**Window cleaning robot, twin-pad, with remote control**

**Who it is for**
- Households with tall panes, or with outer faces that cannot be reached safely by hand.
- The user sets the robot on the glass with one hand, starts it and takes it off when the pane is done.

**Volume**
- 60,000 a year, on our own production and assembly lines, with new tooling for this product.

**Size and mass**
- At most 330 x 165 mm on the glass, and 130 mm high from it.
- At most 1.2 kg for robot and remote, without adapter, lead and rope.

**On the glass**
- Works on upright panes from one side, with dry or damp cloths.
- Carries 0.2 kg of hanging lead and rope.
- At rest it holds at least 2.5 times the total hanging weight.
- It moves in every direction without slipping down.
- On dry glass the edge of a cloth rubs at 0.15 m/s or faster.
- 500 hours of running life.

**Supply and safety**
- Existing adapter: 24 V DC, 3.75 A, barrel plug 5.5 x 2.5 mm. The robot draws 80 W.
- If the mains fail, it stays up for at least 15 minutes, with a hold of 1.5 times the hanging weight.
- A 5 mm safety rope can be tied at either end. Its fastening survives a snatch of 200 N.

**Use**
- Cloths come off by hand for washing.
- The remote works from the room and through the pane, on household cells.
- Its stop key halts the movement but must not let the robot fall.

---

## Holding on

I allow 1.0 kg for the robot. With lead and rope, 1.2 x 9.81 = 11.8 N hangs on the glass. I take the friction of cloth on glass as 0.5, so a hold of 2.5 times the weight needs 11.8 x 2.5 / 0.5 = 59 N of pressure.

The obvious layout is a suction cup between two pads. At 2.8 kPa, 59 N needs 0.021 m², a cup 164 mm across. That takes half of the 330 mm and leaves two pads of 83 mm. So I draw the air through the pads themselves. Each seals on a circle of about 136 mm: 0.0145 m² x 2.8 kPa = 41 N a pad, 82 N in all. The cloths are 147 mm across on centres of 148, which leaves 1 mm between them and makes the robot 295 x 147 mm.

One fan serves both pads through a flat chamber in the chassis. A fan for each pad would keep one pad gripping when the other crosses an open edge. But each would need the same tip speed, and a second motor of this size weighs 158 g, which takes the set to 1.23 kg. I accept the shared vacuum and put a pressure sensor on the chamber to warn of a leak. A warning stops no fall, so edge sensors round both ends must halt the swing before a pad's seal leaves the glass; their place has to be worked out.

## Walking on two discs

One pad stands still while the body swings round it and the other pad wipes. If the wiping pad only slid, its 41 x 0.5 = 20 N would act at 148 mm: 3.0 N m. The standing pad resists only 41 x 0.5 x 0.066 = 1.35 N m. So each pad has its own drive, and the wiping pad spins against the swing. Part of its friction then helps the body round.

Each drive must therefore turn a pad against 1.35 N m, plus 0.07 for the foam seal between wheel and chassis: 1.42 N m. I choose a brushed 370 motor, 11 mN m at 7,900 rpm. A one-start worm on 60 teeth and a 10-tooth pinion on 53 give 60 x 5.3 = 318. With greased teeth at a friction of 0.1 I expect 47% to pass: 0.011 x 318 x 0.47 = 1.6 N m at 25 rpm.

Spur gears alone would need three stages of 6.8 or four of 4.2, and they run backwards easily under the weight of the body. The worm lets the motor lie flat across the body, under a deck 65 mm from the glass. Its lead angle of 6.3 degrees does not quite lock, so the motor is shorted at rest as a brake.

The worm is turned brass. Its far end runs in a 4 x 9 x 4 bearing that takes the thrust both ways. The worm wheel is acetal, moulded with its pinion and then hobbed. The output gear is nylon, with rounded tooth roots for a load of 1.6 / 0.0252 = 63 N that reverses at every step. It runs in a 10 x 19 x 5 bearing below and a 4 x 9 x 4 above, and ends in an 8 mm square lug. The wheel sits on that lug with one M3 screw.

## Air, and the height it costs

The closed impeller is 75 mm across. At 20,000 rpm its vane tips run at 77 m/s, and half of 1.2 x 77² gives 3.6 kPa with the flow shut. I estimate 2.8 kPa at 5 l/s, still to be tested. It is moulded in glass-filled nylon round a brass hub, which is pressed on the motor's shaft.

The 50 mm motor stands upright over the impeller. A flat brushless blower would be lower, but it needs a three-phase driver, and 130 mm of height is allowed. The dome over the motor brings the robot to 114.6 mm and does two more jobs: it is the grip, 69 mm across at the crown, and its twelve slots let the air out. The motor is wound for 15 V, so the battery can run it directly; from the adapter it is pulsed down.

## Two mouldings that must agree

At 60,000 a year the case, duct plate, drive cover, wheels and pad rings are injection moulded in ABS, with drafted ribs and cored screw posts. The motor plates are stamped steel. Foam seals and panels are die-cut, and the cloths are sewn.

The duct plate carries the lower bearings and gear pins, and the drive cover the upper bearings. Two dowels 208 mm apart set them in line across the body. Shrinkage can change that distance by an estimated 0.33 mm either way, so close round holes would often not go on. The cover therefore takes dowels and gear pins in four slots along the body: 3.1 x 3.5 for the dowels, 3.04 x 3.2 for the gear pins. The narrow width still holds the pins against the turning force of the teeth; the lesser force that parts them can shift a pin's top about 0.1 mm. The price is that a wheel's two bearings may stand 0.33 x 74 / 208 = 0.12 mm out of line over 17 mm, or 0.4 degrees. A ball bearing takes about 0.17, so the cover's mould needs its bearing seats on inserts that can be corrected after the first shots.

## Supply, leads and remote

A four-cell 700 mAh pack keeps the fan running when the mains fail. Jack and fan each use two leads and two pins a pole, because a pin carries 3 A and the fan peaks at 3.5 A. The long leads from the rear run in combs past the fan, and no wire crosses a turning joint. One lamp board with a receiver looks through the smoked front panel, the other through a window in the underside, clear of the pads. The remote has a silicone keypad with twelve contacts, and two AAA cells. Its stop key halts the wheels only; the rocker on the robot cuts the fan as well.

## Building and opening it

The chassis takes seals, window and lower lamp board, then the duct plate with its bearings. Gears and motors drop in from above, the worm wheels slide into mesh and are pinned, and the drive cover closes both drives. Fan unit, main board and battery follow. The cover's leads have a loop of slack, so I can plug them in with the cover held above the chassis, then lower it and drive six screws from below. Wheels go on last, and the pad rings snap onto them. To open the case the wheels come off first, because they cover four of the six screws.

## Check against the brief

The edge sensors, the braking spin and the stronger output gear asked for here are still missing from the model below; all three hold up its release.

Size: met, 295 x 147 x 114.6 mm against 330 x 165 x 130. Mass: met by estimate, 1.07 kg with the remote against 1.2.

Hold at rest: to be tested with damp cloths. At a friction of 0.5 it is 82 x 0.5 = 41 N, or 3.5 times the weight; the target needs a friction of 0.36. Moving without slipping: not met yet. With the body level, its weight and a rope at the far eye load the standing pad with 9.8 x 0.074 + 2 x 0.208 = 1.14 N m. It carries the weight too, which leaves it at most 1.35 x √(1 - (11.8 / 20.5)²) = 1.10 N m, so it slips unless the wiping pad helps. On a downward swing the wiping pad's friction adds to the load instead. There that pad must spin with the swing, as a brake, but only near level, because with the body upright its 1.35 N m would itself make the standing pad slip; the speeds and the point of change have to be worked out, also for damp cloths, which may grip less.

Rubbing speed: met by calculation for a pad that spins on the spot: 25 rpm at 67.5 mm, where the cloth's rounded edge leaves the glass, is 0.18 m/s. While the body swings, one side of the edge rubs slower. The body's turn also takes some of the pad's spin, so above about 0.02 m/s of travel that side misses the target; a faster drive costs torque or power, so I ask the buyer whether 0.15 on the spot will do; until the answer is in, this stays open. The torque margin over dry wiping is only 13% and rests on assumed frictions, so a pad's torque must be measured before the motor is settled.

Power: to be tested. At rated load fan 46 W, drives 2 x 0.56 x 24 = 27 W and charger 5 W make 78 W before losses on the board. With every motor at its limit the sum is 91 W, just above the adapter's 90. So the board measures the current from the jack and holds it to 3.3 A, which is 79 W: it pauses the charger first, if the pack still has its 15 minutes, and then slows the wheels. With the charger paused, the rated load of 73 W leaves 6 W for the board's losses before the wheels must slow.

Mains failure: to be tested. With the fan pulsed to 12 V I expect 1.85 kPa, which holds 2 x 27 x 0.5 = 27 N, 2.3 times the weight. At an estimated 1.9 A the pack lasts 0.7 / 1.9 x 60 = 22 minutes.

Rope: a 5 mm rope passes the 5.5 mm eyes at both ends. A snatch of 200 N presses on the eye's edge with 200 / (5.5 x 2.2) = 17 MPa; whether the tip of the cover survives is to be tested.

Life: to be tested. I estimate about 25 MPa at the roots of the damp nylon gear, which is about its limit for 500 hours of reversing load. That leaves no margin, so a face wider than 7.6 mm or a stronger nylon has to be worked out first. The motors' brushes need the same test.

Adapter plug and household cells: met, with a 5.5 x 2.5 jack for 5 A and two AAA. One-hand grip: not shown yet; the crown is 69 mm across, but the dome narrows away from the glass, so small and wet hands must try it. Stop key: it leaves the fan on, but whether the robot then stays up depends on the test of hold. Cloths off by hand: the latches slope both ways for this, but the pull they need is to be tested. Remote from the room and through the pane: provided for by the two receivers, range to be tested. Volume: the processes suit it.

design.py (build123d, millimetres) builds the pieces and their assembly, and ends with product, the parts list, where each made piece names the folder of its shop programs. Its other words: bodies: what moves as one, the first standing still; joins: how the copies of a body hold; joints: a tree, each at 0 in the pose drawn; holds_by: the pair that keeps a setting, or hand, or load; loose: taken away before the rest moves; couples: gears, screws, belts and cables; cables: drawn only; order: each copy with the way it comes from, and how far; show: about six seconds of the product at work; beside: lies by the product; yearly: how many are made in a year; spec: the ratings, loads, sizes and flows of such a product; drives: what moves each axis; tools: tool points with their payload. Part 1 of 3:

FILE: design.py
import functools
import math

from build123d import *


# Mouldings and their screws
DRAFT = 1.0
RIB_DRAFT = 0.6
WALL = 2.0  # inner mouldings
RIB = 1.2
LEAD_IN = 0.4
BOSS_D, PILOT_D, CLEAR_D = 6.0, 2.3, 3.2  # for 2.9 thread-forming screws
SMALL_BOSS_D, SMALL_PILOT_D, SMALL_CLEAR_D = 4.6, 1.75, 2.4  # for 2.2 thread-forming screws
M3_CLEAR_D = 3.3
KNURL = 0.03  # how far the knurl on a drive motor's shaft stands proud
PRESS = 0.04  # how much smaller a moulded seat is than the steel part in it

# Pads, rings and wheels; the glass lies at z = 0
WHEEL_Y = 74
PAD_R, PAD_T = 73.5, 4
HEM_R, HEM_T, ELASTIC = 53, 3, (6, 1)
RING_R, RING_BORE_R = PAD_R - PAD_T + 0.3, 49.1  # the ring presses a little into the cloth's pile
RING_PLATE_Z, RING_TOP_Z = 6.6, 8.4
RING_RIBS, LATCHES = 24, 6
LATCH_W, LATCH_T, LATCH_BARB, LATCH_RAMP, LATCH_ROOT_Z = 10, 1.0, 0.55, 40, 5.9
LATCH_TIP_Z, BEAD_Z, BEAD_GRIP = 14.4, 5.4, 0.04
WHEEL_RIM_R, WHEEL_RIM_T, WHEEL_FLANGE_R = 49, 1.2, 52
WHEEL_WEB_Z, WHEEL_TOP_Z = 10.8, 12.6
WHEEL_RIBS, WHEEL_RIB_Z = 12, 4.8
HUB_R, HUB_SEAT_Z, HUB_TOP_Z, HUB_CONE_R = 6.8, 7.5, 17, 19
AIR_R = 28  # air opening in wheel and chassis
SEAL_R, SEAL_T, SEAL_FACE_T = (30, 33.6), 3, 0.25
SKID_R, SKID_Z = (42, 43.4), 13.2

# Cover
SKIN = 2.2
SEAM_Z, RIM_Z, FLANK_Z, STEP_Z, DECK_Z = 24, 34, 38.5, 61, 65
END_Y = 74.5  # centre of the round ends
SEAM_R, RIM_R, FLANK_R = 67.8, 67.5, 64.4
SHOULDER_R, SHOULDER_Y = 61.6, 64.5  # the flank at deck height
DECK_R, DECK_Y, BEVEL_R = 61.2, 55.3, 66
SCOOP_X, SCOOP_R, SCOOP_ANGLE = 56.3, 101, 41
EYE_Y, EYE_D, EYE_FLOOR_Z, EYE_NOTCH_R = 134, 5.5, 35, 5.6
BLEND = 1.2  # of the edges that show
SOUND_D = 2
SOUND_HOLES = [(-4, 124), (0, 124), (4, 124), (-2, 120.7), (2, 120.7)]
FILM = 0.5
PANEL_R, PANEL_Y = 60.2, 55.4
PANEL_INNER_R, PANEL_INNER_Y = 69.5, 10
ISLAND_Y, ISLAND_W, ISLAND_ARC_R, ISLAND_ARC = -96.5, 24.2, 65, 10
ISLAND_Z = 64.2
JACK_AT, ROCKER_AT = (-10.1, -95.6), (10.1, -95.6)
JACK_BEZEL_H = 4
JACK_SEAT_R, JACK_SEAT_Z = 10.5, 61.8
GROOVE, GROOVE_Z = (55.5, 75.5), 64  # half axes of the oval in which the dome stands
DECK_HOLE_R = 44
LIP_H, LIP_T = 2, 0.95

# Dome
FOOT_ROWS = [(GROOVE_Z, 53.2, 72.8), (66.4, 52.7, 72), (68.5, 51.4, 70), (69.6, 49.8, 67.6), (70, 48.4, 65)]  # z, half axes
FOOT_Z = FOOT_ROWS[-1][0]
CONE_R, CROWN_R, CROWN_Z = 47.4, 34.5, 114.6
FLUTES, FLUTE_R, FLUTE_DEPTH = 12, 5.5, (2.8, 1.4)  # depth at foot and crown
VENT_W, VENT_TOP_Z = 6, 97
DISH_R, DISH_DEPTH = (18.5, 27), 2.2
DISC_R = 16
DOME_SCREWS = [(x, y) for x in (-26, 26) for y in (-45, 45)]
DOME_BOSS_Z = 60

# Chassis, all inside it
BASE_Z, FLOOR_Z, BASE_R = 15, 17, 66.8
CHAMBER_R, CHAMBER_Z = 31, 22  # middle and top of the vacuum chamber's wall
CASE_SCREWS = [(x, y) for x in (-41, 41) for y in (-102, 102)] + [(-50, 0), (50, 0)]
TOWER_D, TOWER_Z = 9.4, 45
POST_R = 37  # from the line between the wheels
END_POSTS = [(i * POST_R * math.sqrt(0.5), j * (WHEEL_Y + POST_R * math.sqrt(0.5))) for i in (-1, 1) for j in (-1, 1)]
FAN_POSTS = [(i * POST_R, j * 33) for i in (-1, 1) for j in (-1, 1)]
EAR_R = 5.5
ROPE_R, ROPE_Z = 3.4, 19  # the rope's way from each eye to the tip
BATTERY, BATTERY_AT, TAPE_T = (20, 50, 30), (47.5, -66), 1
WINDOW, WINDOW_X = (7, 30), -59.7

# Wheel drives, about the wheel's axis
PLATE_Z, PLATE_TOP_Z, PLATE_R = 23, 25, 34
ROOF_Z, ROOF_TOP_Z = 41, 43
DOWEL_Y, DOWEL_D, DOWEL_H = 30, 3, 5
DOWEL_SLOT = (DOWEL_D + 0.1, DOWEL_D + 0.5)  # in the drive cover, across and along the body
SPUR_M, PINION_TEETH, GEAR_TEETH, SPUR_SHIFT = 0.95, 10, 53, 0.3  # module of DIN 780
SPUR_DEDENDUM, SPUR_FILLET = 1.2, 0.55  # the moulded teeth have fully rounded roots; the dedendum counts in modules
WORM_M, WORM_D, WORM_WHEEL_TEETH = 0.6, 5.4, 60
BACKLASH, WORM_PLAY = 0.14, 0.03
GEAR_SWELL = 0.16  # the nylon gear is moulded this much under its radius, and grows to size as it takes up water
WORM_LEAD = math.pi * WORM_M
SPUR_RATIO = GEAR_TEETH / PINION_TEETH
PIN_Y = -30
GEAR_SHIFT = (-PIN_Y - GEAR_SWELL) / SPUR_M - (PINION_TEETH + GEAR_TEETH) / 2 - SPUR_SHIFT
WORM_Y, WORM_Z = PIN_Y + (WORM_M * WORM_WHEEL_TEETH + WORM_D) / 2, 37.8
GEAR_Z, GEAR_TOP_Z, PINION_TOP_Z = 26, 33.6, 34
WORM_WHEEL_Z, WORM_WHEEL_HUB_Z, WORM_WHEEL_TOP_Z = 35.3, 39, 40.3
PIN_D, PIN_L, PIN_Z = 3, 20, 21.8
PIN_SLOT = (PIN_D + 0.04, PIN_D + 0.2)  # in the drive cover, across and along the body
LUG, LUG_Z, LUG_TOP_Z, LUG_INSERT_L = 8, 9.2, 18, 5.7
MAIN_BEARING, MAIN_BEARING_Z = (10, 19, 5), 20  # 6800
TOP_BEARING, TOP_BEARING_Z = (4, 9, 4), 37.5  # 684
WORM_BEARING, WORM_BEARING_X = TOP_BEARING, -30  # at the worm's far end, beyond the output gear
CLIP = (3.2, 7, 0.6)  # DIN 6799: groove, outside, thickness
PEDESTAL, PEDESTAL_Z = (7, 12.2), 40.6
SEAT_LAND = 2.8  # the straight length of a moulded journal or seat
MOTOR_X, WORM_GAP = 27.5, 3  # face of the 370 motor, and from there to the worm
WORM_NECK_D, WORM_BORE_L, WORM_THREAD_L, WORM_RELIEF_D, WORM_RELIEF_L = 4.6, 11, 14, 3.8, 4
WORM_TAIL_D, WORM_JOURNAL_D = 4.8, WORM_BEARING[0] + 0.005  # k5
WORM_MESH_L = MOTOR_X - WORM_GAP  # these four from the worm's neck end
WORM_SHOULDER_L = WORM_MESH_L - WORM_BEARING_X - WORM_BEARING[2] / 2
WORM_CLIP_L = WORM_SHOULDER_L + WORM_BEARING[2]
WORM_L = WORM_CLIP_L + 2
MOTOR_D, MOTOR_L, MOTOR_BOSS, MOTOR_SHAFT, MOTOR_SCREW_X, MOTOR_TAB_X = 24.4, 30.8, (6.4, 1.7), (2, 13), 8.5, 9
MOTOR_PLATE_T, MOTOR_PLATE_W, MOTOR_FOOT_W, MOTOR_TONGUE_W = 1, 23.6, 19, 6
HUMP_X, HUMP_R = (22, 56), 12.8

# Fan
CHIMNEY_R, CHIMNEY_Z = (14, 15.6), 45.5
IMPELLER_R, EYE_R, VANES, VANE_SWEEP = 37.5, 16, 9, 50
SHROUD_Z, VANE_Z, BACK_Z, BACK_TOP_Z = 43.9, 45.5, 51.4, 52.8
VANE_TONGUE = 0.4
FAN_HUB_D, FAN_HUB_BORE, FAN_HUB_Z, FAN_HUB_L, FAN_HUB_GROOVE = 7, 3.15, 44.5, 7.2, (6, 1.5)
DRUM_R, DRUM_Z, DRUM_TOP_Z = 42.5, 44, 56
RETURN_VANES, RETURN_SWEEP, RETURN_Z = 12, 25, 53.6
COLLAR_R, COLLAR_Z, COLLAR_TOP_Z = 27, 59, 72
FAN_MOTOR_Z, FAN_PLATE_T, FAN_PLATE_R, FAN_EAR_R, FAN_BOSS_R, FAN_BOSS_Z = 57, 1, 18, 3.7, 22, 67.5
FAN_BOSS_ANGLES = (0, 120, 240)
FAN_MOTOR_D, FAN_MOTOR_L, FAN_MOTOR_BOSS, FAN_MOTOR_SHAFT, FAN_MOTOR_SCREW_X, FAN_MOTOR_TAB_X = 35.8, 50, (13, 4.5), (3.175, 13), 12.5, 11.8
FAN_GASKET_R = (40.5, 43.8)

# Boards and plugs
BOARD_T, BOARD_Z = 1.6, 46
BOARD_OUTLINE = [(-51, 47), (20, 47), (20, 83), (42, 83), (42, 95), (35, 95), (35, 117), (27, 124.5), (-27, 124.5), (-35, 117), (-35, 95), (-51, 95)]
BOARD_SCREWS = [(-46, 52), (-27, 117), (27, 117)]
BOARD_RESTS = [(-44, 92), (39, 92)]
SENSOR_AT, SENSOR = (-22, 54), (7, 3.2, 3, 6)  # side, height, port diameter and length
TUBE_D, TUBE_BORE, TUBE_Z, TUBE_L = 4.6, 3, 30, 10
NIPPLE_Z, TUBE_GUIDE_Z = 36.2, 36.6
LAMP_BOARD, LAMP_SCREW_X, LAMP_NOTCH_R, LAMP_Y = (50, 14), 21.5, 6, -2.7
LOWER_LAMP_Z, UPPER_LAMP_AT, UPPER_LAMP_Z = 22, (0, 93), 56.3
LAMP_SOCKET_AT = (12.3, 1)
XH = dict(pitch=2.5, ends=4.9, wide=5.75, high=7.0, mated=9.8)  # JST XH
PH = dict(pitch=2.0, ends=3.9, wide=4.5, high=6.0, mated=8.0)  # JST PH
SOCKETS = {"power": (-46, 84, 90), "switch": (-46, 71.5, 90), "motor B": (-46, 62, 90), "motor A": (35, 89, 90), "fan": (-6.1, 53, 0),
           "battery": (14.5, 55.5, 90), "lower lamps": (-34.5, 53, 0), "upper lamps": (-12.3, 71.1, 180)}  # x, y, turn

# Leads and what holds them
LEAD_D, COMB_PITCH = 1.3, 2.5
LID_LANE_X, LID_COMBS_Y, LID_COMB_Z = -42, (-72, -25, 25), 59  # the leads of jack and rocker, under the deck
MOTOR_LANE_X, MOTOR_LANE_Z, MOTOR_COMBS_Y = -56.5, 32.5, (-28, 30)
BATTERY_LANE_X, BATTERY_LANE_Z, BATTERY_COMBS_Y = 57.5, 36, (-11, 16)
LOOP_X, FENCE_X, FENCE_END_Y, FENCE_Z = -54.8, -60, 90, 37  # the bay in which the cover's leads have their slack

# Remote
REMOTE, REMOTE_AT, REMOTE_TURN = (39, 156, 15), (-159, -10.7), -52.7
REMOTE_WALL, REMOTE_SEAM_Z = 1.6, 11.5
KEY_R, KEY_TOP_Z = 4.9, 15.8
KEYS = [(x, y) for y in (63.4, 15.6, -5) for x in (-9.8, 9.8)] + [(0, 5.3)]
ARROW_Y, ARROW_R, START_R = 39.7, (7.3, 16), 6.5
REMOTE_LAMP_AT = (-13, 72.8)
PILL_D, PILL_T, KEY_TRAVEL = 4, 0.5, 0.6
DIODE_Y, DIODE_Z = 68.1, 5  # leads and axis of the infrared diode
TAG_W, TAG_L, TAG_PAD_Y = 2.4, 3.4, -11.2  # solder tags of the cells' contacts
REMOTE_BOARD, REMOTE_BOARD_Y, REMOTE_BOARD_Z = (35, 89, 1.2), 31.2, 8
MAT_Z, MAT_T = REMOTE_BOARD_Z + REMOTE_BOARD[2], 1
REMOTE_SCREWS, REMOTE_SCREW_Z = [(-7.5, 71.7), (7.5, 71.7), (0, -6), (0, -71.7)], 4.2
BAY, BAY_Y, BAY_LEDGE_Z, BAY_END_T, DOOR_T = (24.6, 48), -40.5, 8, 2.6, 1.4
CELL_D, CELL_L, CELL_X, CELL_Z = 10.3, 44.3, 5.4, 6.8  # AAA, IEC R03
CELL_Y = BAY[1] - CELL_L - 0.8  # from the end wall behind its spring

LOW = (Align.CENTER, Align.CENTER, Align.MIN)
HIGH = (Align.CENTER, Align.CENTER, Align.MAX)
DRIVES = [Location((0, WHEEL_Y, 0)), Location((0, -WHEEL_Y, 0), (0, 0, 180))]
LOWER_LAMP = Plane((WINDOW_X - LAMP_Y, 0, LOWER_LAMP_Z + BOARD_T), x_dir=(0, 1, 0), z_dir=(0, 0, -1)).location
UPPER_LAMP = Location((*UPPER_LAMP_AT, UPPER_LAMP_Z), (0, 0, 180))
MOTOR = Plane((MOTOR_X, WORM_Y, WORM_Z), x_dir=(0, -1, 0), z_dir=(-1, 0, 0)).location


def lean(high, angle=DRAFT):
    return abs(high) * math.tan(math.radians(angle))


def polar(r, angle):
    return r * math.cos(math.radians(angle)), r * math.sin(math.radians(angle))


def lamp_screws(place):
    return [tuple((place * Pos(x, 0)).position)[:2] for x in (-LAMP_SCREW_X, LAMP_SCREW_X)]


def spun(*profile):
    """A profile of (radius, z) corners revolved about z; a third number rounds that corner."""
    with BuildPart() as solid:
        with BuildSketch(Plane.XZ) as section:
            Polygon(*[p[:2] for p in profile], align=None)
            for r, z, radius in (p for p in profile if len(p) == 3):
                fillet(section.vertices().sort_by_distance((r, z, 0))[0], radius)
        revolve(axis=Axis.Z)
    return solid.part


def peg(d, root, tip, draft=RIB_DRAFT):
    """A drafted boss or core pin, d across at its tip."""
    return spun((0, root), (d / 2 + lean(tip - root, draft), root), (d / 2, tip), (0, tip))


def bore(d, mouth, end, lead=LEAD_IN):
    """A straight hole with a lead-in at its mouth."""
    return spun((0, mouth), (d / 2 + lead, mouth), (d / 2, mouth + math.copysign(lead, end - mouth)), (d / 2, end), (0, end))


def pilot(d, mouth, end):
    """A cored hole with draft and lead-in, as a thread-forming screw takes it."""
    lead = math.copysign(LEAD_IN, end - mouth)
    return spun((0, mouth), (d / 2 + LEAD_IN, mouth), (d / 2 + 0.05, mouth + lead), (d / 2 + 0.05 - lean(end - mouth, RIB_DRAFT), end), (0, end))


def seat(d, mouth, end):
    """A bearing's seat: a drafted way in, then a straight land that grips the ring."""
    step = math.copysign(1, end - mouth)
    return spun((0, mouth), (d / 2 + LEAD_IN, mouth), (d / 2 + 0.05, mouth + step * LEAD_IN), ((d - PRESS) / 2, end - step * SEAT_LAND), ((d - PRESS) / 2, end), (0, end))


def hoop(inner, outer, root, tip, draft=RIB_DRAFT):
    """A round wall, drafted on both sides; the radii are those at its tip."""
    more = lean(tip - root, draft)
    return spun((inner - more, root), (outer + more, root), (outer, tip), (inner, tip))


def block(wide, long, root, tip, draft=RIB_DRAFT, corner=0):
    """A drafted block, wide x long at its tip."""
    with BuildPart() as solid:
        for z, more in ((root, lean(tip - root, draft)), (tip, 0)):
            with BuildSketch(Plane.XY.offset(z)):
                if corner:
                    RectangleRounded(wide + 2 * more, long + 2 * more, corner + more)
                else:
                    Rectangle(wide + 2 * more, long + 2 * more)
        loft(ruled=True)
    return solid.part


def rib(a, b, root, tip, thick=RIB):
    """A drafted rib from a to b."""
    turn = math.degrees(math.atan2(b[1] - a[1], b[0] - a[0]))
    return Location(((a[0] + b[0]) / 2, (a[1] + b[1]) / 2, 0), (0, 0, turn)) * block(math.dist(a, b), thick, root, tip)


def gusset(long, root, tip):
    """A drafted rib that runs out along x and falls away from a post at the origin."""
    with BuildPart() as solid:
        for z, reach, more in ((root, long, lean(tip - root, RIB_DRAFT)), (tip, TOWER_D / 2 - 0.5, 0)):
            with BuildSketch(Plane.XY.offset(z)):
                Rectangle(reach, RIB + 2 * more, align=(Align.MIN, Align.CENTER))
        loft(ruled=True)
    return solid.part


def comb(slots, root, floor, tip):
    """A rib along x with slots, a little narrower than a lead, into which the leads are pressed."""
    with BuildPart() as solid:
        add(block((slots + 1) * COMB_PITCH, RIB, root, tip))
        with GridLocations(COMB_PITCH, 0, slots, 1):
            add([block(LEAD_D - 0.1, 3 * RIB, tip, floor), block(LEAD_D - 0.1, 3 * RIB, tip, tip + math.copysign(0.6, floor - tip), 20)], mode=Mode.SUBTRACT)
    return solid.part


def stadium(*rows):
    """A solid with round ends and straight sides through rows of (z, radius, y of the ends' centres)."""
    with BuildPart() as solid:
        for z, radius, centre in rows:
            with BuildSketch(Plane.XY.offset(z)):
                SlotCenterToCenter(2 * centre, 2 * radius, rotation=90)
        loft(ruled=True)
    return solid.part


def cored_slot(wide, long, mouth, end, lead=LEAD_IN):
    """A slot along y that opens downward: a lead-in, a straight land, and draft in what is deeper."""
    radius, centre, land = wide / 2, (long - wide) / 2, min(end, mouth + SEAT_LAND + 0.2)
    rows = [(mouth, radius + lead, centre), (mouth + lead, radius, centre), (land, radius, centre)]
    if end > land:
        rows.append((end, radius - lean(end - land, RIB_DRAFT), centre))
    return stadium(*rows)


def stadium_wall(middle, root, tip, thick=WALL):
    """A drafted wall round both wheel axes."""
    more = lean(tip - root, RIB_DRAFT)
    with BuildPart() as wall:
        add(stadium((root, middle + thick / 2 + more, WHEEL_Y), (tip, middle + thick / 2, WHEEL_Y)))
        add(stadium((root, middle - thick / 2 - more, WHEEL_Y), (tip, middle - thick / 2, WHEEL_Y)), mode=Mode.SUBTRACT)
    return wall.part


def sleeve(inner_d, outer_d, high):
    with BuildPart() as ring:
        with BuildSketch():
            Circle(outer_d / 2)
            Circle(inner_d / 2, mode=Mode.SUBTRACT)
        extrude(amount=high)
    return ring.part


def edges_at(shape, z):
    return shape.edges().filter_by(lambda e: all(abs((e @ t).Z - z) < 1e-4 for t in (0, 0.3, 0.7, 1)))


# ---------------------------------------------------------------- cover and dome


@functools.cache
def cover_body(inset=0.0):
    """The cover as one solid; with inset, what lies that far under its surface."""
    with BuildPart() as notch:
        add(stadium((EYE_FLOOR_Z - inset, EYE_NOTCH_R + inset, 10), (DECK_Z, EYE_NOTCH_R + inset + lean(DECK_Z - EYE_FLOOR_Z, 1.5), 10)))
        if not inset:
            fillet(edges_at(notch, EYE_FLOOR_Z), BLEND)
    with BuildPart() as body:
        add(stadium((SEAM_Z - inset, SEAM_R - inset, END_Y), (RIM_Z - 0.3 * inset, RIM_R - inset, END_Y),
                    (FLANK_Z - 0.4 * inset, FLANK_R - inset, END_Y), (DECK_Z, SHOULDER_R - inset, SHOULDER_Y)))
        fillet(edges_at(body, RIM_Z - 0.3 * inset), 3 - inset)
        fillet(edges_at(body, FLANK_Z - 0.4 * inset), 1.5 + inset)
        with BuildPart(mode=Mode.INTERSECT) as deck:  # a step at each end, and the bevel up to the deck
            Box(4 * SEAM_R, 6 * END_Y, STEP_Z - inset, align=LOW)
            add(stadium((STEP_Z - inset, BEVEL_R - 0.4 * inset, DECK_Y), (DECK_Z - inset, DECK_R - 0.4 * inset, DECK_Y)))
            if not inset:
                fillet(deck.edges().filter_by(lambda e: abs(e.center().X) <= BEVEL_R + 0.1 and abs(e.center().Y) < 2 * END_Y and e.bounding_box().size.Z < 0.1), BLEND)
        if not inset:
            fillet(body.edges(Select.NEW), BLEND)
        reach = SCOOP_R + inset / math.cos(math.radians(SCOOP_ANGLE))
        with Locations((SCOOP_X + SCOOP_R, 0), (-SCOOP_X - SCOOP_R, 0)):  # finger scoops
            add(spun((0, DECK_Z - 14), (reach - lean(14, SCOOP_ANGLE), DECK_Z - 14), (reach + lean(1, SCOOP_ANGLE), DECK_Z + 1), (0, DECK_Z + 1)), mode=Mode.SUBTRACT)
        if not inset:
            fillet(body.edges(Select.NEW), BLEND)
        with Locations((0, EYE_Y + 10), (0, -EYE_Y - 10)):  # notches of the rope eyes
            add(notch.part, mode=Mode.SUBTRACT)
        if not inset:
            fillet(body.edges(Select.NEW), BLEND / 2)
    return body.part


def island(inset=0.0):
    with BuildSketch() as outline:
        with BuildLine():
            arc = CenterArc((0, ISLAND_Y + ISLAND_ARC_R), ISLAND_ARC_R, -90 - ISLAND_ARC, 2 * ISLAND_ARC)
        SlotArc(arc, ISLAND_W - 2 * inset)
    return outline.sketch


def crescent(side, more=0.0):
    """Outline of the panel at the front (1) or rear (-1) end."""
    with BuildSketch() as outline:
        SlotCenterToCenter(2 * PANEL_Y, 2 * (PANEL_R + more), rotation=90)
        with Locations((0, side * 2 * PANEL_R)):
            Rectangle(4 * PANEL_R, 4 * PANEL_R - 2 * PANEL_INNER_Y, mode=Mode.INTERSECT)
        with Locations((0, side * PANEL_INNER_Y)):
            Circle(PANEL_INNER_R - more, mode=Mode.SUBTRACT)
        fillet(outline.vertices().sort_by(lambda v: abs(v.Y))[:2], 0.5 + more)
        if side < 0:
            add(island(more), mode=Mode.SUBTRACT)
    return outline.sketch


@functools.cache
def make_cover():
    under = DECK_Z - SKIN
    with BuildPart() as cover:
        add(cover_body())
        add(cover_body(SKIN), mode=Mode.SUBTRACT)
        add(stadium((SEAM_Z, SEAM_R - SKIN + LIP_T + 0.15, END_Y), (SEAM_Z + LIP_H + 0.2, SEAM_R - SKIN + LIP_T + 0.1, END_Y)), mode=Mode.SUBTRACT)
        with BuildPart():  # bosses and ribs
            for x, y in CASE_SCREWS:
                with Locations((x, y)):
                    add(peg(BOSS_D, DECK_Z, TOWER_Z))
                    add(rib((0, -6), (0, 6), DECK_Z, TOWER_Z + 6) if not y else rib((0, 0), (math.copysign(12, x), math.copysign(10, y)), DECK_Z, TOWER_Z + 3))
            with Locations(*lamp_screws(UPPER_LAMP)):
                add(peg(SMALL_BOSS_D, DECK_Z, UPPER_LAMP_Z + BOARD_T))
            with Locations(*DOME_SCREWS):
                add(peg(BOSS_D + 4, DECK_Z, DOME_BOSS_Z - WALL, DRAFT))
            for step in (-14, 0, 14):  # these keep the battery down
                add(rib((BATTERY_AT[0] - 4, BATTERY_AT[1] + step), (SEAM_R, BATTERY_AT[1] + step), DECK_Z, FLOOR_Z + TAPE_T + BATTERY[2] + 1.5))
            with Locations(*[(LID_LANE_X, y) for y in LID_COMBS_Y]):  # these keep the leads of jack and rocker away from the screws and the seam
                add(comb(3, DECK_Z, under, LID_COMB_Z))
            with Locations(JACK_AT):  # a ribbed seat takes the pull of the lead
                add([peg(2 * JACK_SEAT_R + 1, DECK_Z, JACK_SEAT_Z), hoop(JACK_SEAT_R, JACK_SEAT_R + RIB, DECK_Z, JACK_SEAT_Z - 3)])
                with PolarLocations(0, 3, 90, 270):
                    add(rib((JACK_SEAT_R + RIB / 2, 0), (JACK_SEAT_R + 13, 0), DECK_Z, JACK_SEAT_Z - 2.5))
            add(cover_body(SKIN / 2), mode=Mode.INTERSECT)
        with Locations(*CASE_SCREWS):
            add(pilot(PILOT_D, TOWER_Z, under - 0.6), mode=Mode.SUBTRACT)
        with Locations(*lamp_screws(UPPER_LAMP)):
            add(pilot(SMALL_PILOT_D, UPPER_LAMP_Z + BOARD_T, under + 0.5), mode=Mode.SUBTRACT)
        with BuildSketch(Plane.XY.offset(DECK_Z)):  # beds of the panels
            add(crescent(1, 0.15))
            add(crescent(-1, 0.15))
        extrude(amount=-FILM, mode=Mode.SUBTRACT)
        with BuildPart(mode=Mode.SUBTRACT) as tray:  # the island's floor, inside a rim
            with BuildSketch(Plane.XY.offset(ISLAND_Z)):
                add(island(1.2))
            extrude(amount=SKIN)
            fillet(edges_at(tray, ISLAND_Z), 0.7)
        with BuildPart(mode=Mode.SUBTRACT) as groove:  # round-bottomed groove in which the dome stands
            with BuildSketch(Plane.XY.offset(GROOVE_Z)):
                Ellipse(*GROOVE)
                Ellipse(FOOT_ROWS[0][1] - SKIN - 0.3, FOOT_ROWS[0][2] - SKIN - 0.3, mode=Mode.SUBTRACT)
            extrude(amount=SKIN)
            fillet(edges_at(groove, GROOVE_Z).sort_by(SortBy.LENGTH)[-1], 1.5)
        with Locations(*DOME_SCREWS):
            add(peg(BOSS_D + 0.6, DECK_Z, DOME_BOSS_Z, 2), mode=Mode.SUBTRACT)
        with BuildSketch(Plane.XY.offset(DECK_Z)):
            Circle(DECK_HOLE_R)
            with Locations(*DOME_SCREWS):
                Circle(CLEAR_D / 2)
            with Locations(*SOUND_HOLES):
                Circle(SOUND_D / 2)
            with Locations((UPPER_LAMP_AT[0], UPPER_LAMP_AT[1] - LAMP_Y)):  # lamps and receiver look through the front panel
                RectangleRounded(WINDOW[1], WINDOW[0] + 1, 2)
            with Locations(ROCKER_AT):  # cut-out of a KCD11 rocker
                Rectangle(8.5, 13.6)
            with BuildSketch(mode=Mode.ADD):  # M12 neck of a DC-022 jack, with its flats
                with Locations(JACK_AT):
                    Circle(6.1)
                    Rectangle(11.2, 13, mode=Mode.INTERSECT)
        extrude(amount=-8, mode=Mode.SUBTRACT)
        with Locations((0, EYE_Y), (0, -EYE_Y)):
            add(bore(EYE_D, EYE_FLOOR_Z, EYE_FLOOR_Z - SKIN), mode=Mode.SUBTRACT)
    return cover.part


def make_front_panel():
    with BuildPart() as panel:
        extrude(crescent(1), FILM)
    return panel.part


def make_rear_panel():
    with BuildPart() as panel:
        extrude(crescent(-1), FILM)
    return panel.part


def make_dome_disc():
    with BuildPart() as disc:
        Cylinder(DISC_R, FILM, align=LOW)
    return disc.part


def fluted(z, inset):
    """Section of the dome's cone at height z."""
    share = (z - FOOT_Z) / (CROWN_Z - FOOT_Z)
    radius, depth = CONE_R + (CROWN_R - CONE_R) * share, FLUTE_DEPTH[0] + (FLUTE_DEPTH[1] - FLUTE_DEPTH[0]) * share
    with BuildSketch() as section:
        Circle(radius - inset)
        with PolarLocations(radius - depth + FLUTE_R, FLUTES):
            Circle(FLUTE_R + inset, mode=Mode.SUBTRACT)
        fillet(section.vertices(), 4 - inset)
    return section.sketch


@functools.cache
def dome_body(inset=0.0):
    """The dome as one solid; with inset, what lies that far under its surface."""
    top, near, far = CROWN_Z - inset, *DISH_R
    with BuildPart() as body:
        for z in (FOOT_Z - 3, top):
            with BuildSketch(Plane.XY.offset(z)):
                add(fluted(z, inset))
        loft(ruled=True)
        if not inset:
            fillet(edges_at(body, top), 1.2)
        with BuildSketch(Plane.XZ) as dish:  # round groove in the crown
            with BuildLine():
                ThreePointArc((near - 0.4 * inset, top), ((near + far) / 2, top - DISH_DEPTH), (far + 0.4 * inset, top))
                Polyline((far + 0.4 * inset, top), ((near + far) / 2, top + DISH_DEPTH), (near - 0.4 * inset, top))
            make_face()
        revolve(axis=Axis.Z, mode=Mode.SUBTRACT)
        fillet(edges_at(body, top).filter_by(lambda e: e.geom_type == GeomType.CIRCLE and e.is_closed), 3 - inset)
        with BuildPart():  # oval foot
            for k, (z, a, b) in enumerate(FOOT_ROWS):
                down = inset * k / (len(FOOT_ROWS) - 1)
                with BuildSketch(Plane.XY.offset(z - down)):
                    Ellipse(a - inset + 0.1 * down, b - inset + 0.5 * down)
            loft()
        if not inset:
            fillet(edges_at(body, FOOT_Z).filter_by(lambda e: math.hypot(e.center().X, e.center().Y) < CONE_R + 0.1), 0.9)
    return body.part


def dome_vents():
    """The twelve slots, each open downward and widening inward."""
    outer, inner = CONE_R - FLUTE_DEPTH[0] + 0.6, CROWN_R - 4
    with BuildPart() as slot:
        for x, more in ((outer, 0), (inner, 0.5)):
            with BuildSketch(Plane.YZ.offset(x)):
                half = VENT_W / 2 + more
                with BuildLine():
                    Polyline((-half + 0.1, VENT_TOP_Z - half), (-half - 0.3, GROOVE_Z + 1), (half + 0.3, GROOVE_Z + 1), (half - 0.1, VENT_TOP_Z - half))
                    ThreePointArc((half - 0.1, VENT_TOP_Z - half), (0, VENT_TOP_Z - 0.2), (-half + 0.1, VENT_TOP_Z - half))
                make_face()
        loft(ruled=True)
    return [Rot(0, 0, k * 360 / FLUTES) * slot.part for k in range(FLUTES)]


@functools.cache
def make_dome():
    with BuildPart() as dome:
        add(dome_body())
        add(dome_body(SKIN), mode=Mode.SUBTRACT)
        add(dome_vents(), mode=Mode.SUBTRACT)
        with Locations(*DOME_SCREWS):
            add(peg(BOSS_D, FOOT_Z - 1, DOME_BOSS_Z))
            add(pilot(PILOT_D, DOME_BOSS_Z, FOOT_Z - 1.7), mode=Mode.SUBTRACT)
        with BuildSketch(Plane.XY.offset(CROWN_Z)):  # bed of the disc
            Circle(DISC_R + 0.15)
        extrude(amount=-FILM, mode=Mode.SUBTRACT)
    return dome.part


# ---------------------------------------------------------------- chassis


@functools.cache
def chassis_body(inset=0.0):
    with BuildPart() as body:
        add(stadium((BASE_Z + min(inset, WALL), BASE_R - inset, END_Y), (SEAM_Z, SEAM_R - inset, END_Y)))
        fillet(edges_at(body, BASE_Z + min(inset, WALL)), 3 - inset)
    return body.part


def rope_ways(more=0.0):
    """The channels in which the rope passes over the pads; with more, what lies that far round them."""
    way = stadium((BASE_Z, ROPE_R + more + lean(ROPE_Z - BASE_Z, 3), 10), (ROPE_Z + more, ROPE_R + more, 10))
    return [Pos(0, side * (EYE_Y + 10)) * way for side in (-1, 1)]


@functools.cache
def make_chassis():
    lip_r, half_w, half_l = SEAM_R - SKIN, BATTERY[0] / 2 + 1.6, BATTERY[1] / 2 + 1.2
    with BuildPart() as chassis:
        add(chassis_body())
        add(stadium((SEAM_Z, lip_r + LIP_T + 0.05, END_Y), (SEAM_Z + LIP_H, lip_r + LIP_T - 0.05, END_Y)))
        add(chassis_body(SKIN), mode=Mode.SUBTRACT)
        add(stadium((SEAM_Z, lip_r, END_Y), (SEAM_Z + LIP_H, lip_r, END_Y)), mode=Mode.SUBTRACT)
        add(stadium_wall(CHAMBER_R, FLOOR_Z, CHAMBER_Z))
        with Locations(*DRIVES):  # beds of the wheel seals, and skids that stop a wheel from being tilted
            add([hoop(SEAL_R[1] + 0.2, SEAL_R[1] + 1.4, BASE_Z, BASE_Z - 0.7), hoop(*SKID_R, BASE_Z, SKID_Z)])
        with Locations(*CASE_SCREWS):
            add(peg(TOWER_D, FLOOR_Z, TOWER_Z))
        for x, y in CASE_SCREWS[:4]:
            for turn, long in ((90 - math.copysign(90, x), 14), (math.copysign(90, y), 18), (-math.copysign(90, y), 9)):
                with Locations(Location((x, y, 0), (0, 0, turn))):
                    add(gusset(long, FLOOR_Z, TOWER_Z - 8))
        with Locations(*[Location((x, y, 0), (0, 0, turn)) for (x, y), turns in zip(CASE_SCREWS[4:], ((-70,), (-110, 110))) for turn in turns]):  # the lamp plug leaves room for one only
            add(gusset(22, FLOOR_Z, TOWER_Z - 8))
        with Locations(*FAN_POSTS, *[Location((x, y, 0), (0, 0, math.copysign(45, x * y))) for x, y in END_POSTS]):  # stops for the duct plate
            add(rib((0, -EAR_R), (0, EAR_R), FLOOR_Z, PLATE_Z))
        for places, top in ((END_POSTS + FAN_POSTS, ROOF_Z), (BOARD_SCREWS, BOARD_Z)):  # posts, cored from both ends
            with Locations(*places):
                add(peg(BOSS_D, FLOOR_Z, top))
                add([pilot(PILOT_D, top, top - 11), peg(2.8, BASE_Z - 1, top - 13)], mode=Mode.SUBTRACT)
        with Locations(*BOARD_RESTS):
            add([rib((-2.5, 0), (2.5, 0), FLOOR_Z, BOARD_Z), rib((0, -2), (0, 2), FLOOR_Z, BOARD_Z)])
        with Locations((0, EYE_Y), (0, -EYE_Y)):  # rope eyes
            add(peg(EYE_D + 3.4, FLOOR_Z, EYE_FLOOR_Z - SKIN))
        with BuildPart():
            add(rope_ways(WALL))
            add(chassis_body(SKIN / 2), mode=Mode.INTERSECT)
        add(rope_ways(), mode=Mode.SUBTRACT)
        with Locations((0, EYE_Y), (0, -EYE_Y)):
            add(pilot(EYE_D + 0.2, ROPE_Z, EYE_FLOOR_Z - SKIN), mode=Mode.SUBTRACT)
        with Locations(*CASE_SCREWS):
            add([peg(6.2, BASE_Z, TOWER_Z - WALL), bore(CLEAR_D, TOWER_Z - WALL, TOWER_Z)], mode=Mode.SUBTRACT)
        with Locations(*lamp_screws(LOWER_LAMP)):
            add(peg(SMALL_BOSS_D, FLOOR_Z, LOWER_LAMP_Z))
            add(pilot(SMALL_PILOT_D, LOWER_LAMP_Z, BASE_Z + 1.1), mode=Mode.SUBTRACT)
        with Locations(*[(MOTOR_LANE_X, y) for y in MOTOR_COMBS_Y]):  # these lead the wires past the middle screws
            add(comb(1, FLOOR_Z, MOTOR_LANE_Z - 2.4, MOTOR_LANE_Z + 2))
        with Locations(*[(BATTERY_LANE_X, y) for y in BATTERY_COMBS_Y]):
            add(comb(1, FLOOR_Z, BATTERY_LANE_Z - 0.8, BATTERY_LANE_Z + 5.4))
        add([rib((FENCE_X, MOTOR_COMBS_Y[1] - RIB / 2), (FENCE_X, FENCE_END_Y), FLOOR_Z, FENCE_Z),  # keeps the slack of the cover's leads out of the seam
             rib((FENCE_X, MOTOR_COMBS_Y[1]), (MOTOR_LANE_X - 1.5, MOTOR_COMBS_Y[1]), FLOOR_Z, MOTOR_LANE_Z + 2)])
        with Locations(BATTERY_AT):  # battery pocket
            add([rib((x, 6 - half_l), (x, half_l - 6), FLOOR_Z, FLOOR_Z + high) for x, high in ((-half_w, 5), (half_w, 14))])
            add([rib((-4, y), (half_w - 3, y), FLOOR_Z, FLOOR_Z + 14) for y in (-half_l, half_l)])
        with BuildSketch(Plane.XY.offset(BASE_Z)):
            with Locations(*DRIVES):
                Circle(AIR_R)
            with Locations((WINDOW_X, 0)):
                RectangleRounded(WINDOW[0] + 0.2, WINDOW[1] + 0.2, 1.1)
        extrude(amount=WALL, mode=Mode.SUBTRACT)
        with BuildSketch(Plane.XY.offset(BASE_Z)):  # bed of the rating label
            RectangleRounded(70, 28, 2)
        extrude(amount=0.3, mode=Mode.SUBTRACT)
    return chassis.part


def make_window():
    wide, long = WINDOW
    with BuildPart() as window:
        with BuildSketch():
            RectangleRounded(wide, long, 1)
        extrude(amount=WALL)
        with BuildSketch(Plane.XY.offset(WALL)):
            RectangleRounded(wide + 1.2, long + 5, 1)
        extrude(amount=1.2)
        with Locations((0, 0, WALL + 1.2)):
            add(block(wide - 1.4, long - 2.4, 0, -1.6, 2, 0.5), mode=Mode.SUBTRACT)
        with Locations((0, long / 2 + 1.3), (0, -long / 2 - 1.3)):  # the lamp board bears on these legs
            add(block(wide - 2, RIB, WALL + 1.2, LOWER_LAMP_Z - BASE_Z, DRAFT))
    return window.part


def make_wheel_seal():  # soft sponge, squeezed by 28%
    return sleeve(2 * SEAL_R[0], 2 * SEAL_R[1], SEAL_T)


def make_seal_face():  # a slippery film under the sponge, greased, on which the wheel runs
    return sleeve(2 * SEAL_R[0], 2 * SEAL_R[1], SEAL_FACE_T)


def make_duct_gasket():
    with BuildPart() as gasket:
        with BuildSketch():
            SlotCenterToCenter(2 * WHEEL_Y, 2 * CHAMBER_R + 4, rotation=90)
            SlotCenterToCenter(2 * WHEEL_Y, 2 * CHAMBER_R - 4, rotation=90, mode=Mode.SUBTRACT)
        extrude(amount=-1.5)
    return gasket.part


def make_fan_gasket():
    with BuildPart() as gasket:
        with BuildSketch():
            Circle(FAN_GASKET_R[1])
            Circle(FAN_GASKET_R[0], mode=Mode.SUBTRACT)
        extrude(amount=1.5)
    return gasket.part


def make_battery_tape():
    with BuildPart() as tape:
        with BuildSketch():
            RectangleRounded(BATTERY[0] - 4, BATTERY[1] - 8, 2)
        extrude(amount=TAPE_T)
    return tape.part


# ---------------------------------------------------------------- drives


def ears(places, radius=EAR_R):
    """Tabs from the line between the wheels out to the posts."""
    with BuildSketch() as tabs:
        for x, y in places:
            SlotCenterPoint((x / 2, (y + max(-WHEEL_Y, min(WHEEL_Y, y))) / 2), (x, y), 2 * radius)
    return tabs.sketch


def motor_plate_outline():
    """The motor's axis at the origin; the foot stands in the duct plate, the tongue in the hump."""
    foot, tip = PLATE_TOP_Z - WORM_Z, HUMP_R + 1.7
    half, shoulder = MOTOR_PLATE_W / 2, HUMP_R - 0.1
    side = [(MOTOR_FOOT_W / 2, foot, 0.8), (MOTOR_FOOT_W / 2, foot + 4.5, 0.6), (half, foot + 7, 1), (half, math.sqrt(shoulder ** 2 - half ** 2), 1),
            (MOTOR_TONGUE_W / 2, math.sqrt(shoulder ** 2 - MOTOR_TONGUE_W ** 2 / 4) - 0.1, 0.5), (MOTOR_TONGUE_W / 2, tip, 1)]
    return side + [(-x, y, r) for x, y, r in side[::-1]]


MOTOR_PLATE_HOLES = [(0, MOTOR_BOSS[0] + 0.1), (-MOTOR_SCREW_X, CLEAR_D), (MOTOR_SCREW_X, CLEAR_D)]


def make_motor_plate():
    with BuildPart() as plate:
        with BuildSketch() as outline:
            Polygon(*[p[:2] for p in motor_plate_outline()], align=None)
            for x, y, radius in motor_plate_outline():
                fillet(outline.vertices().sort_by_distance((x, y, 0))[0], radius)
            for x, d in MOTOR_PLATE_HOLES:
                with Locations((x, 0)):
                    Circle(d / 2, mode=Mode.SUBTRACT)
        extrude(amount=MOTOR_PLATE_T)
    return plate.part


@functools.cache
def make_duct_plate():
    seat_r, boss_z, shoe_z = MAIN_BEARING[1] / 2, MAIN_BEARING_Z - 1.8, PLATE_TOP_Z + 3.3
    narrower, lip_r = 2 * lean(WORM_Z - PLATE_TOP_Z, RIB_DRAFT), CLIP[1] / 2 + 0.3
    with BuildPart() as pedestal:  # the worm's bearing drops in between four walls, which take its thrust both ways
        add(block(*PEDESTAL, PLATE_TOP_Z, PEDESTAL_Z))
        add(block(WORM_BEARING[2] + 0.1 - narrower, WORM_BEARING[1] - narrower, PEDESTAL_Z, PLATE_TOP_Z), mode=Mode.SUBTRACT)
        add(block(WORM_BEARING[2], WORM_BEARING[1], PEDESTAL_Z, PEDESTAL_Z - 0.8, 25), mode=Mode.SUBTRACT)
        add(block(WORM_BEARING[2] + 1, 1.6, PLATE_TOP_Z, WORM_Z - WORM_BEARING[1] / 2))
        with BuildSketch(Plane.YZ):
            with Locations((0, WORM_Z)):
                Circle(lip_r)
            Polygon((-lip_r, WORM_Z), (lip_r, WORM_Z), (lip_r + 0.1, PEDESTAL_Z), (-lip_r - 0.1, PEDESTAL_Z), align=None)
        extrude(amount=PEDESTAL[0], both=True, mode=Mode.SUBTRACT)
    with BuildPart() as mount:  # one drive's bearing seats, pin boss, dowel and motor bed
        add(peg(2 * seat_r + 2 * WALL, PLATE_Z, boss_z, DRAFT))
        with Locations((0, PIN_Y)):
            add(peg(PIN_D + 3.4, PLATE_Z, PIN_Z - 1.5, DRAFT))
            add(peg(PIN_D + 3.4, PLATE_TOP_Z, GEAR_Z - 0.2, DRAFT))
        with Locations((0, DOWEL_Y, PLATE_TOP_Z)):
            add(spun((0, 0), (DOWEL_D / 2, 0), (DOWEL_D / 2, SEAT_LAND), (DOWEL_D / 2 - 0.5, DOWEL_H), (0, DOWEL_H)))
        with Locations((WORM_BEARING_X, WORM_Y)):
            add(pedestal.part)
        with Locations((MOTOR_X - MOTOR_PLATE_T / 2, WORM_Y)):  # shoes for the motor plate; the front one stops short of the gear
            with Locations((0.7, 0)), GridLocations(0, MOTOR_FOOT_W + 0.2, 1, 2):
                add(block(MOTOR_PLATE_T + 1.2, 2.8, PLATE_TOP_Z, shoe_z))
            add(rib((-1, -MOTOR_FOOT_W / 2 - 1.5), (-1, 1), PLATE_TOP_Z, shoe_z, 1.4))
            add(block(MOTOR_PLATE_T + 0.04, MOTOR_FOOT_W + 0.04, shoe_z, PLATE_TOP_Z, DRAFT), mode=Mode.SUBTRACT)
        add(rib((HUMP_X[1] - 3, WORM_Y - 4), (HUMP_X[1] - 3, WORM_Y + 4), PLATE_TOP_Z, WORM_Z - MOTOR_D / 2))  # rest of the can
    with BuildPart() as plate:
        with BuildSketch(Plane.XY.offset(PLATE_Z)) as outline:
            SlotCenterToCenter(2 * WHEEL_Y, 2 * PLATE_R, rotation=90)
            add(ears(END_POSTS + FAN_POSTS, EAR_R + 1.5))
            with Locations(*[d * Pos(sum(HUMP_X) / 2, WORM_Y) for d in DRIVES]):  # shelves under the motors
                RectangleRounded(HUMP_X[1] - HUMP_X[0], 2 * HUMP_R + 5, 2)
            fillet([v for v in outline.vertices() if abs(math.hypot(v.X, max(0, abs(v.Y) - WHEEL_Y)) - PLATE_R) < 0.01 and abs(abs(v.Y) - WHEEL_Y) > 0.01], 2)
            with Locations(*END_POSTS, *FAN_POSTS):
                Circle(BOSS_D / 2 + 0.35, mode=Mode.SUBTRACT)
            Circle(CHIMNEY_R[0], mode=Mode.SUBTRACT)
        extrude(amount=WALL)
        add(spun((CHIMNEY_R[0] + 1.2, PLATE_Z), (CHIMNEY_R[1] + 0.4, PLATE_Z), (CHIMNEY_R[1] + 0.4, PLATE_TOP_Z), (CHIMNEY_R[1], CHIMNEY_Z), (CHIMNEY_R[0] - 0.2, CHIMNEY_Z), (CHIMNEY_R[0], PLATE_TOP_Z)))
        add(spun((0, PLATE_Z), (CHIMNEY_R[0] + 1.2, PLATE_Z), (CHIMNEY_R[0], PLATE_TOP_Z), (0, PLATE_TOP_Z)), mode=Mode.SUBTRACT)  # bell mouth
        with Locations(*DRIVES):
            add(mount.part)
            add(seat(2 * seat_r, PLATE_TOP_Z, MAIN_BEARING_Z), mode=Mode.SUBTRACT)  # 6800
            add(bore(2 * seat_r - 2.6, boss_z, MAIN_BEARING_Z), mode=Mode.SUBTRACT)
            with Locations((0, PIN_Y)):
                add(bore(PIN_D - PRESS, GEAR_Z - 0.2, PIN_Z, 0.3), mode=Mode.SUBTRACT)
        with Locations(SENSOR_AT):  # standpipe and nipple of the pressure tube
            add([peg(TUBE_D, PLATE_Z, TUBE_Z), spun((0, TUBE_Z), (TUBE_BORE / 2 + 0.2, TUBE_Z), (TUBE_BORE / 2 + 0.1, NIPPLE_Z - 0.5), (TUBE_BORE / 2 - 0.1, NIPPLE_Z), (0, NIPPLE_Z))])
            add([peg(2, PLATE_Z, TUBE_Z - 1.5, DRAFT), peg(1, TUBE_Z - 1.5, NIPPLE_Z, DRAFT)], mode=Mode.SUBTRACT)
    return plate.part

def hump(inset):
    """The arch over a drive motor and the walls under it; with inset, its room."""
    radius, (x0, x1) = HUMP_R + 1.8 - inset, HUMP_X
    half, low = math.sqrt(radius ** 2 - (ROOF_Z - WORM_Z) ** 2), PLATE_TOP_Z
    with BuildPart() as arch:
        with BuildSketch(Plane.YZ.offset(x0 - 1)):
            with Locations((WORM_Y, WORM_Z)):
                Circle(radius)
            with Locations((WORM_Y, ROOF_Z)):
                Rectangle(3 * radius, 2 * radius, align=(Align.CENTER, Align.MIN), mode=Mode.INTERSECT)
            foot = half + (0.7 if inset else -0.2)
            Polygon((WORM_Y - foot, low), (WORM_Y + foot, low), (WORM_Y + half, ROOF_Z), (WORM_Y - half, ROOF_Z), align=None)
        extrude(amount=x1 - x0 + 3)
        top, end = WORM_Z + radius + 1, x1 + 2 * bool(inset)
        with BuildSketch(Plane.XZ.offset(-WORM_Y)):
            Polygon((x0 + inset + (-0.3 if inset else 0.3), low), (end - 0.9, low), (end, ROOF_Z), (end - 0.7, top), (x0 + inset + 0.4, top), (x0 + inset, ROOF_Z), align=None)
        extrude(amount=2 * radius, both=True, mode=Mode.INTERSECT)
    return arch.part


def tongue_slot():
    """The slot in the hump that takes the motor plate's tongue."""
    return block(MOTOR_PLATE_T + 0.04, MOTOR_TONGUE_W + 0.04, WORM_Z + HUMP_R - 1, WORM_Z + HUMP_R + 2, DRAFT)


@functools.cache
def make_drive_cover():
    cap_z, seat_r, pilot_r = ROOF_TOP_Z + 1, TOP_BEARING[1] / 2, FAN_GASKET_R[0] - 0.1
    seat_z, end_x = TOP_BEARING_Z + TOP_BEARING[2], WORM_MESH_L - WORM_L
    with BuildPart() as lid:
        with BuildSketch(Plane.XY.offset(ROOF_Z)):
            SlotCenterToCenter(2 * WHEEL_Y, 2 * PLATE_R - 2, rotation=90)
            Circle(FAN_GASKET_R[1] + 0.2)
            add(ears(END_POSTS + FAN_POSTS))
            with Locations(*[d * Pos(WORM_BEARING_X, WORM_Y) for d in DRIVES]):  # over the worms' bearings
                RectangleRounded(2 * (WORM_BEARING_X - end_x + 2.4), PEDESTAL[1] + 3, 2)
        extrude(amount=WALL)
        add(stadium_wall(CHAMBER_R, ROOF_Z, PLATE_TOP_Z, 1.6))
        add(spun((pilot_r - 1.4, ROOF_TOP_Z), (pilot_r, ROOF_TOP_Z), (pilot_r - 0.03, DRUM_Z + 0.8), (pilot_r - 0.5, DRUM_Z + 2.2), (pilot_r - 1.3, DRUM_Z + 2.2)))  # pilot of the fan housing, with a lead-in
        with Locations(*FAN_POSTS):
            add(peg(8, ROOF_TOP_Z, DRUM_Z))
        with BuildSketch(Plane.XY.offset(ROOF_TOP_Z)) as grid:  # stiffening grid round each wheel's cap
            with Locations(*DRIVES):
                with GridLocations(0, 13, 1, 3):
                    Rectangle(2 * CHAMBER_R - 6, RIB)
                with Locations((0, 2)), GridLocations(13, 0, 3, 1):
                    Rectangle(RIB, 46)
        extrude(amount=0.7)
        with Locations(*DRIVES):
            add(peg(20, ROOF_TOP_Z, cap_z, 10))
            with Locations(((end_x + HUMP_X[0]) / 2, WORM_Y)):  # blister over the worm
                add(block(HUMP_X[0] - end_x + 3.6, 11, ROOF_TOP_Z, cap_z + 0.3, 10, 1.5))
        with Locations(*DRIVES):
            add(hump(0))
            add(hump(1.8), mode=Mode.SUBTRACT)
        add(stadium((PLATE_TOP_Z, CHAMBER_R - 0.8, WHEEL_Y), (ROOF_Z, CHAMBER_R - 0.8 - lean(ROOF_Z - PLATE_TOP_Z, RIB_DRAFT), WHEEL_Y)), mode=Mode.SUBTRACT)  # room of the gears
        with Locations(*DRIVES):
            add(peg(2 * seat_r + 3.2, ROOF_TOP_Z, TOP_BEARING_Z))
            with Locations(((end_x + MOTOR_X) / 2, WORM_Y)):  # room of the worm; its ceiling keeps the worm's bearing down
                add(block(MOTOR_X - end_x + 0.6, WORM_D + 2, PLATE_TOP_Z, WORM_Z + WORM_BEARING[1] / 2, corner=0.5), mode=Mode.SUBTRACT)
            with Locations((WORM_BEARING_X, WORM_Y)):  # the skirt is parted for the pedestal
                add(block(PEDESTAL[0], PEDESTAL[1] + 0.4, PLATE_TOP_Z, ROOF_Z), mode=Mode.SUBTRACT)
            with Locations((MOTOR_X - MOTOR_PLATE_T / 2, WORM_Y)):
                add(tongue_slot(), mode=Mode.SUBTRACT)
            add(seat(2 * seat_r, TOP_BEARING_Z, seat_z), mode=Mode.SUBTRACT)  # 684
            add(peg(2 * seat_r - 1.8, seat_z, seat_z + 0.8), mode=Mode.SUBTRACT)
            with Locations((0, PIN_Y)):  # the gear pins' two short slots centre the cover along the body
                add(peg(PIN_D + 3.4, ROOF_Z, WORM_WHEEL_HUB_Z + 0.2, DRAFT))
                add(cored_slot(*PIN_SLOT, WORM_WHEEL_HUB_Z + 0.2, PIN_Z + PIN_L + 0.2, 0.3), mode=Mode.SUBTRACT)
            with Locations((0, DOWEL_Y)):  # the duct plate's dowels set the bearings in line across the body; their slots let the two mouldings shrink differently
                add(peg(DOWEL_D + 2.6, ROOF_Z, PLATE_TOP_Z))
                add(cored_slot(*DOWEL_SLOT, PLATE_TOP_Z, ROOF_Z), mode=Mode.SUBTRACT)
        with Locations(SENSOR_AT):  # a sleeve holds the pressure tube's end upright, under a funnel for the sensor's port
            add(peg(TUBE_D + 3.4, ROOF_Z, TUBE_GUIDE_Z))
            add([bore(TUBE_D + 0.15, TUBE_GUIDE_Z, TUBE_Z + TUBE_L + 0.2, 0.9), bore(SENSOR[2] + 0.3, ROOF_TOP_Z, TUBE_Z + TUBE_L, WALL),
                 block(SENSOR[0] + 1, SENSOR[0] + 1, ROOF_TOP_Z, BOARD_Z - SENSOR[1] - 0.3, corner=0.5)], mode=Mode.SUBTRACT)
        with BuildSketch(Plane.XY.offset(ROOF_Z)):
            Circle(CHIMNEY_R[1] + 0.25)
            with Locations(*END_POSTS, *FAN_POSTS):
                Circle(CLEAR_D / 2)
        extrude(amount=2 * WALL, mode=Mode.SUBTRACT)
    return lid.part


def toothed(module, teeth, shift=0.0, turn=0.0, dedendum=1.25, root_fillet=0.0):
    """Outline of 20 degree involute teeth, the first one on the x axis before it is turned."""
    pitch_r, pressure = module * teeth / 2, math.radians(20)
    base_r, tip_r, root_r = pitch_r * math.cos(pressure), pitch_r + module * (1 + shift), pitch_r - module * (dedendum - shift)
    involute = lambda a: math.tan(a) - a
    at_pitch = (module * (math.pi / 2 + 2 * shift * math.tan(pressure)) - BACKLASH / 2) / (2 * pitch_r)
    half = lambda r: math.degrees(at_pitch + involute(pressure) - involute(math.acos(min(1, base_r / r))))
    radii = [root_r + (tip_r - root_r) * k / 5 for k in range(6)]
    flanks = []
    for middle in (turn + k * 360 / teeth for k in range(teeth)):
        rising, falling = ([polar(r, middle + side * half(r)) for r in radii] for side in (-1, 1))
        flanks += [Edge.make_spline(rising), Edge.make_line(rising[-1], falling[-1]), Edge.make_spline(falling[::-1]),
                   Edge.make_line(falling[0], polar(root_r, middle + 360 / teeth - half(root_r)))]
    outline = Face(Wire(flanks))
    roots = [v for v in outline.vertices() if math.hypot(v.X, v.Y) < root_r + 0.01]
    return outline.fillet_2d(root_fillet, roots) if root_fillet else outline


def lug_outline(more=0.0):
    with BuildSketch() as outline:
        Rectangle(LUG + 2 * more, LUG + 2 * more)
        Circle(MAIN_BEARING[0] / 2 - 0.1 + more, mode=Mode.INTERSECT)
    return outline.sketch


@functools.cache
def make_output_gear():
    rim_r, middle, shaft_r = SPUR_M * GEAR_TEETH / 2 - GEAR_SWELL - 3.9, (GEAR_Z + GEAR_TOP_Z) / 2, MAIN_BEARING[0] / 2 + 0.01
    shoulder_z, journal_r, journal_z = MAIN_BEARING_Z + MAIN_BEARING[2], TOP_BEARING[0] / 2 + 0.015, TOP_BEARING_Z + TOP_BEARING[2]
    with BuildPart() as gear:
        with BuildSketch(Plane.XY.offset(GEAR_Z)):
            add(toothed(SPUR_M, GEAR_TEETH, GEAR_SHIFT, dedendum=SPUR_DEDENDUM, root_fillet=SPUR_FILLET))
        extrude(amount=GEAR_TOP_Z - GEAR_Z)
        for face, web in ((GEAR_Z, middle - 1.2), (GEAR_TOP_Z, middle + 1.2)):  # cored from both sides between six ribs
            with BuildSketch(Plane.XY.offset(face)):
                Circle(rim_r)
                Circle(shaft_r + 0.6, mode=Mode.SUBTRACT)
                with PolarLocations(0, 3, angular_range=180):
                    Rectangle(2 * rim_r + 2, 1.4, mode=Mode.SUBTRACT)
            extrude(amount=web - face, taper=2, mode=Mode.SUBTRACT)
        add(spun((0, LUG_TOP_Z), (shaft_r - 0.3, LUG_TOP_Z), (shaft_r - 0.05, MAIN_BEARING_Z), (shaft_r, shoulder_z - SEAT_LAND), (shaft_r, shoulder_z), (shaft_r + 0.5, shoulder_z), (shaft_r + 0.6, GEAR_Z), (0, GEAR_Z)))
        add(spun((0, GEAR_TOP_Z), (4.1, GEAR_TOP_Z), (4, TOP_BEARING_Z - 0.6), (2.85, TOP_BEARING_Z - 0.6), (2.75, TOP_BEARING_Z - 0.1), (journal_r, TOP_BEARING_Z - 0.1),
                 (journal_r, TOP_BEARING_Z + SEAT_LAND), (journal_r - 0.05, journal_z - LEAD_IN), (journal_r - LEAD_IN, journal_z), (0, journal_z)))
        for z, more in ((LUG_Z, -LEAD_IN), (LUG_Z + LEAD_IN, -0.08), (LUG_TOP_Z, 0)):
            with BuildSketch(Plane.XY.offset(z)):
                add(lug_outline(more))
        loft(ruled=True)
        add(bore(3.91, LUG_Z, LUG_Z + LUG_INSERT_L, 0.1), mode=Mode.SUBTRACT)  # the knurl of an M3 heat-set insert is melted into this hole
        add(peg(3.2, LUG_Z + LUG_INSERT_L, TOP_BEARING_Z - 2.5), mode=Mode.SUBTRACT)
    return gear.part


@functools.cache
def make_worm_wheel():
    pitch_r, collar_r = WORM_M * WORM_WHEEL_TEETH / 2, SPUR_M * (PINION_TEETH / 2 + 1 + SPUR_SHIFT) + 0.1
    with BuildPart() as wheel:
        for z in (WORM_WHEEL_Z, WORM_WHEEL_TOP_Z):  # right-hand helical teeth, at the worm's lead angle
            with BuildSketch(Plane.XY.offset(z)):
                add(toothed(WORM_M, WORM_WHEEL_TEETH, turn=math.degrees((z - WORM_Z) * WORM_M / WORM_D / pitch_r)))
        loft(ruled=True)
        add(peg(2 * pitch_r - 5.2, WORM_WHEEL_TOP_Z, WORM_Z - 0.6, 2), mode=Mode.SUBTRACT)
        add([peg(PIN_D + 4.4, WORM_Z - 0.6, WORM_WHEEL_HUB_Z, 2), peg(2 * collar_r, WORM_WHEEL_Z, PINION_TOP_Z, 3)])
        with BuildSketch(Plane.XY.offset(GEAR_Z)):
            add(toothed(SPUR_M, PINION_TEETH, SPUR_SHIFT, dedendum=SPUR_DEDENDUM, root_fillet=SPUR_FILLET))
        extrude(amount=PINION_TOP_Z - GEAR_Z)
        add(bore(PIN_D + 0.08, WORM_WHEEL_HUB_Z, GEAR_Z, 0.3), mode=Mode.SUBTRACT)
    return wheel.part
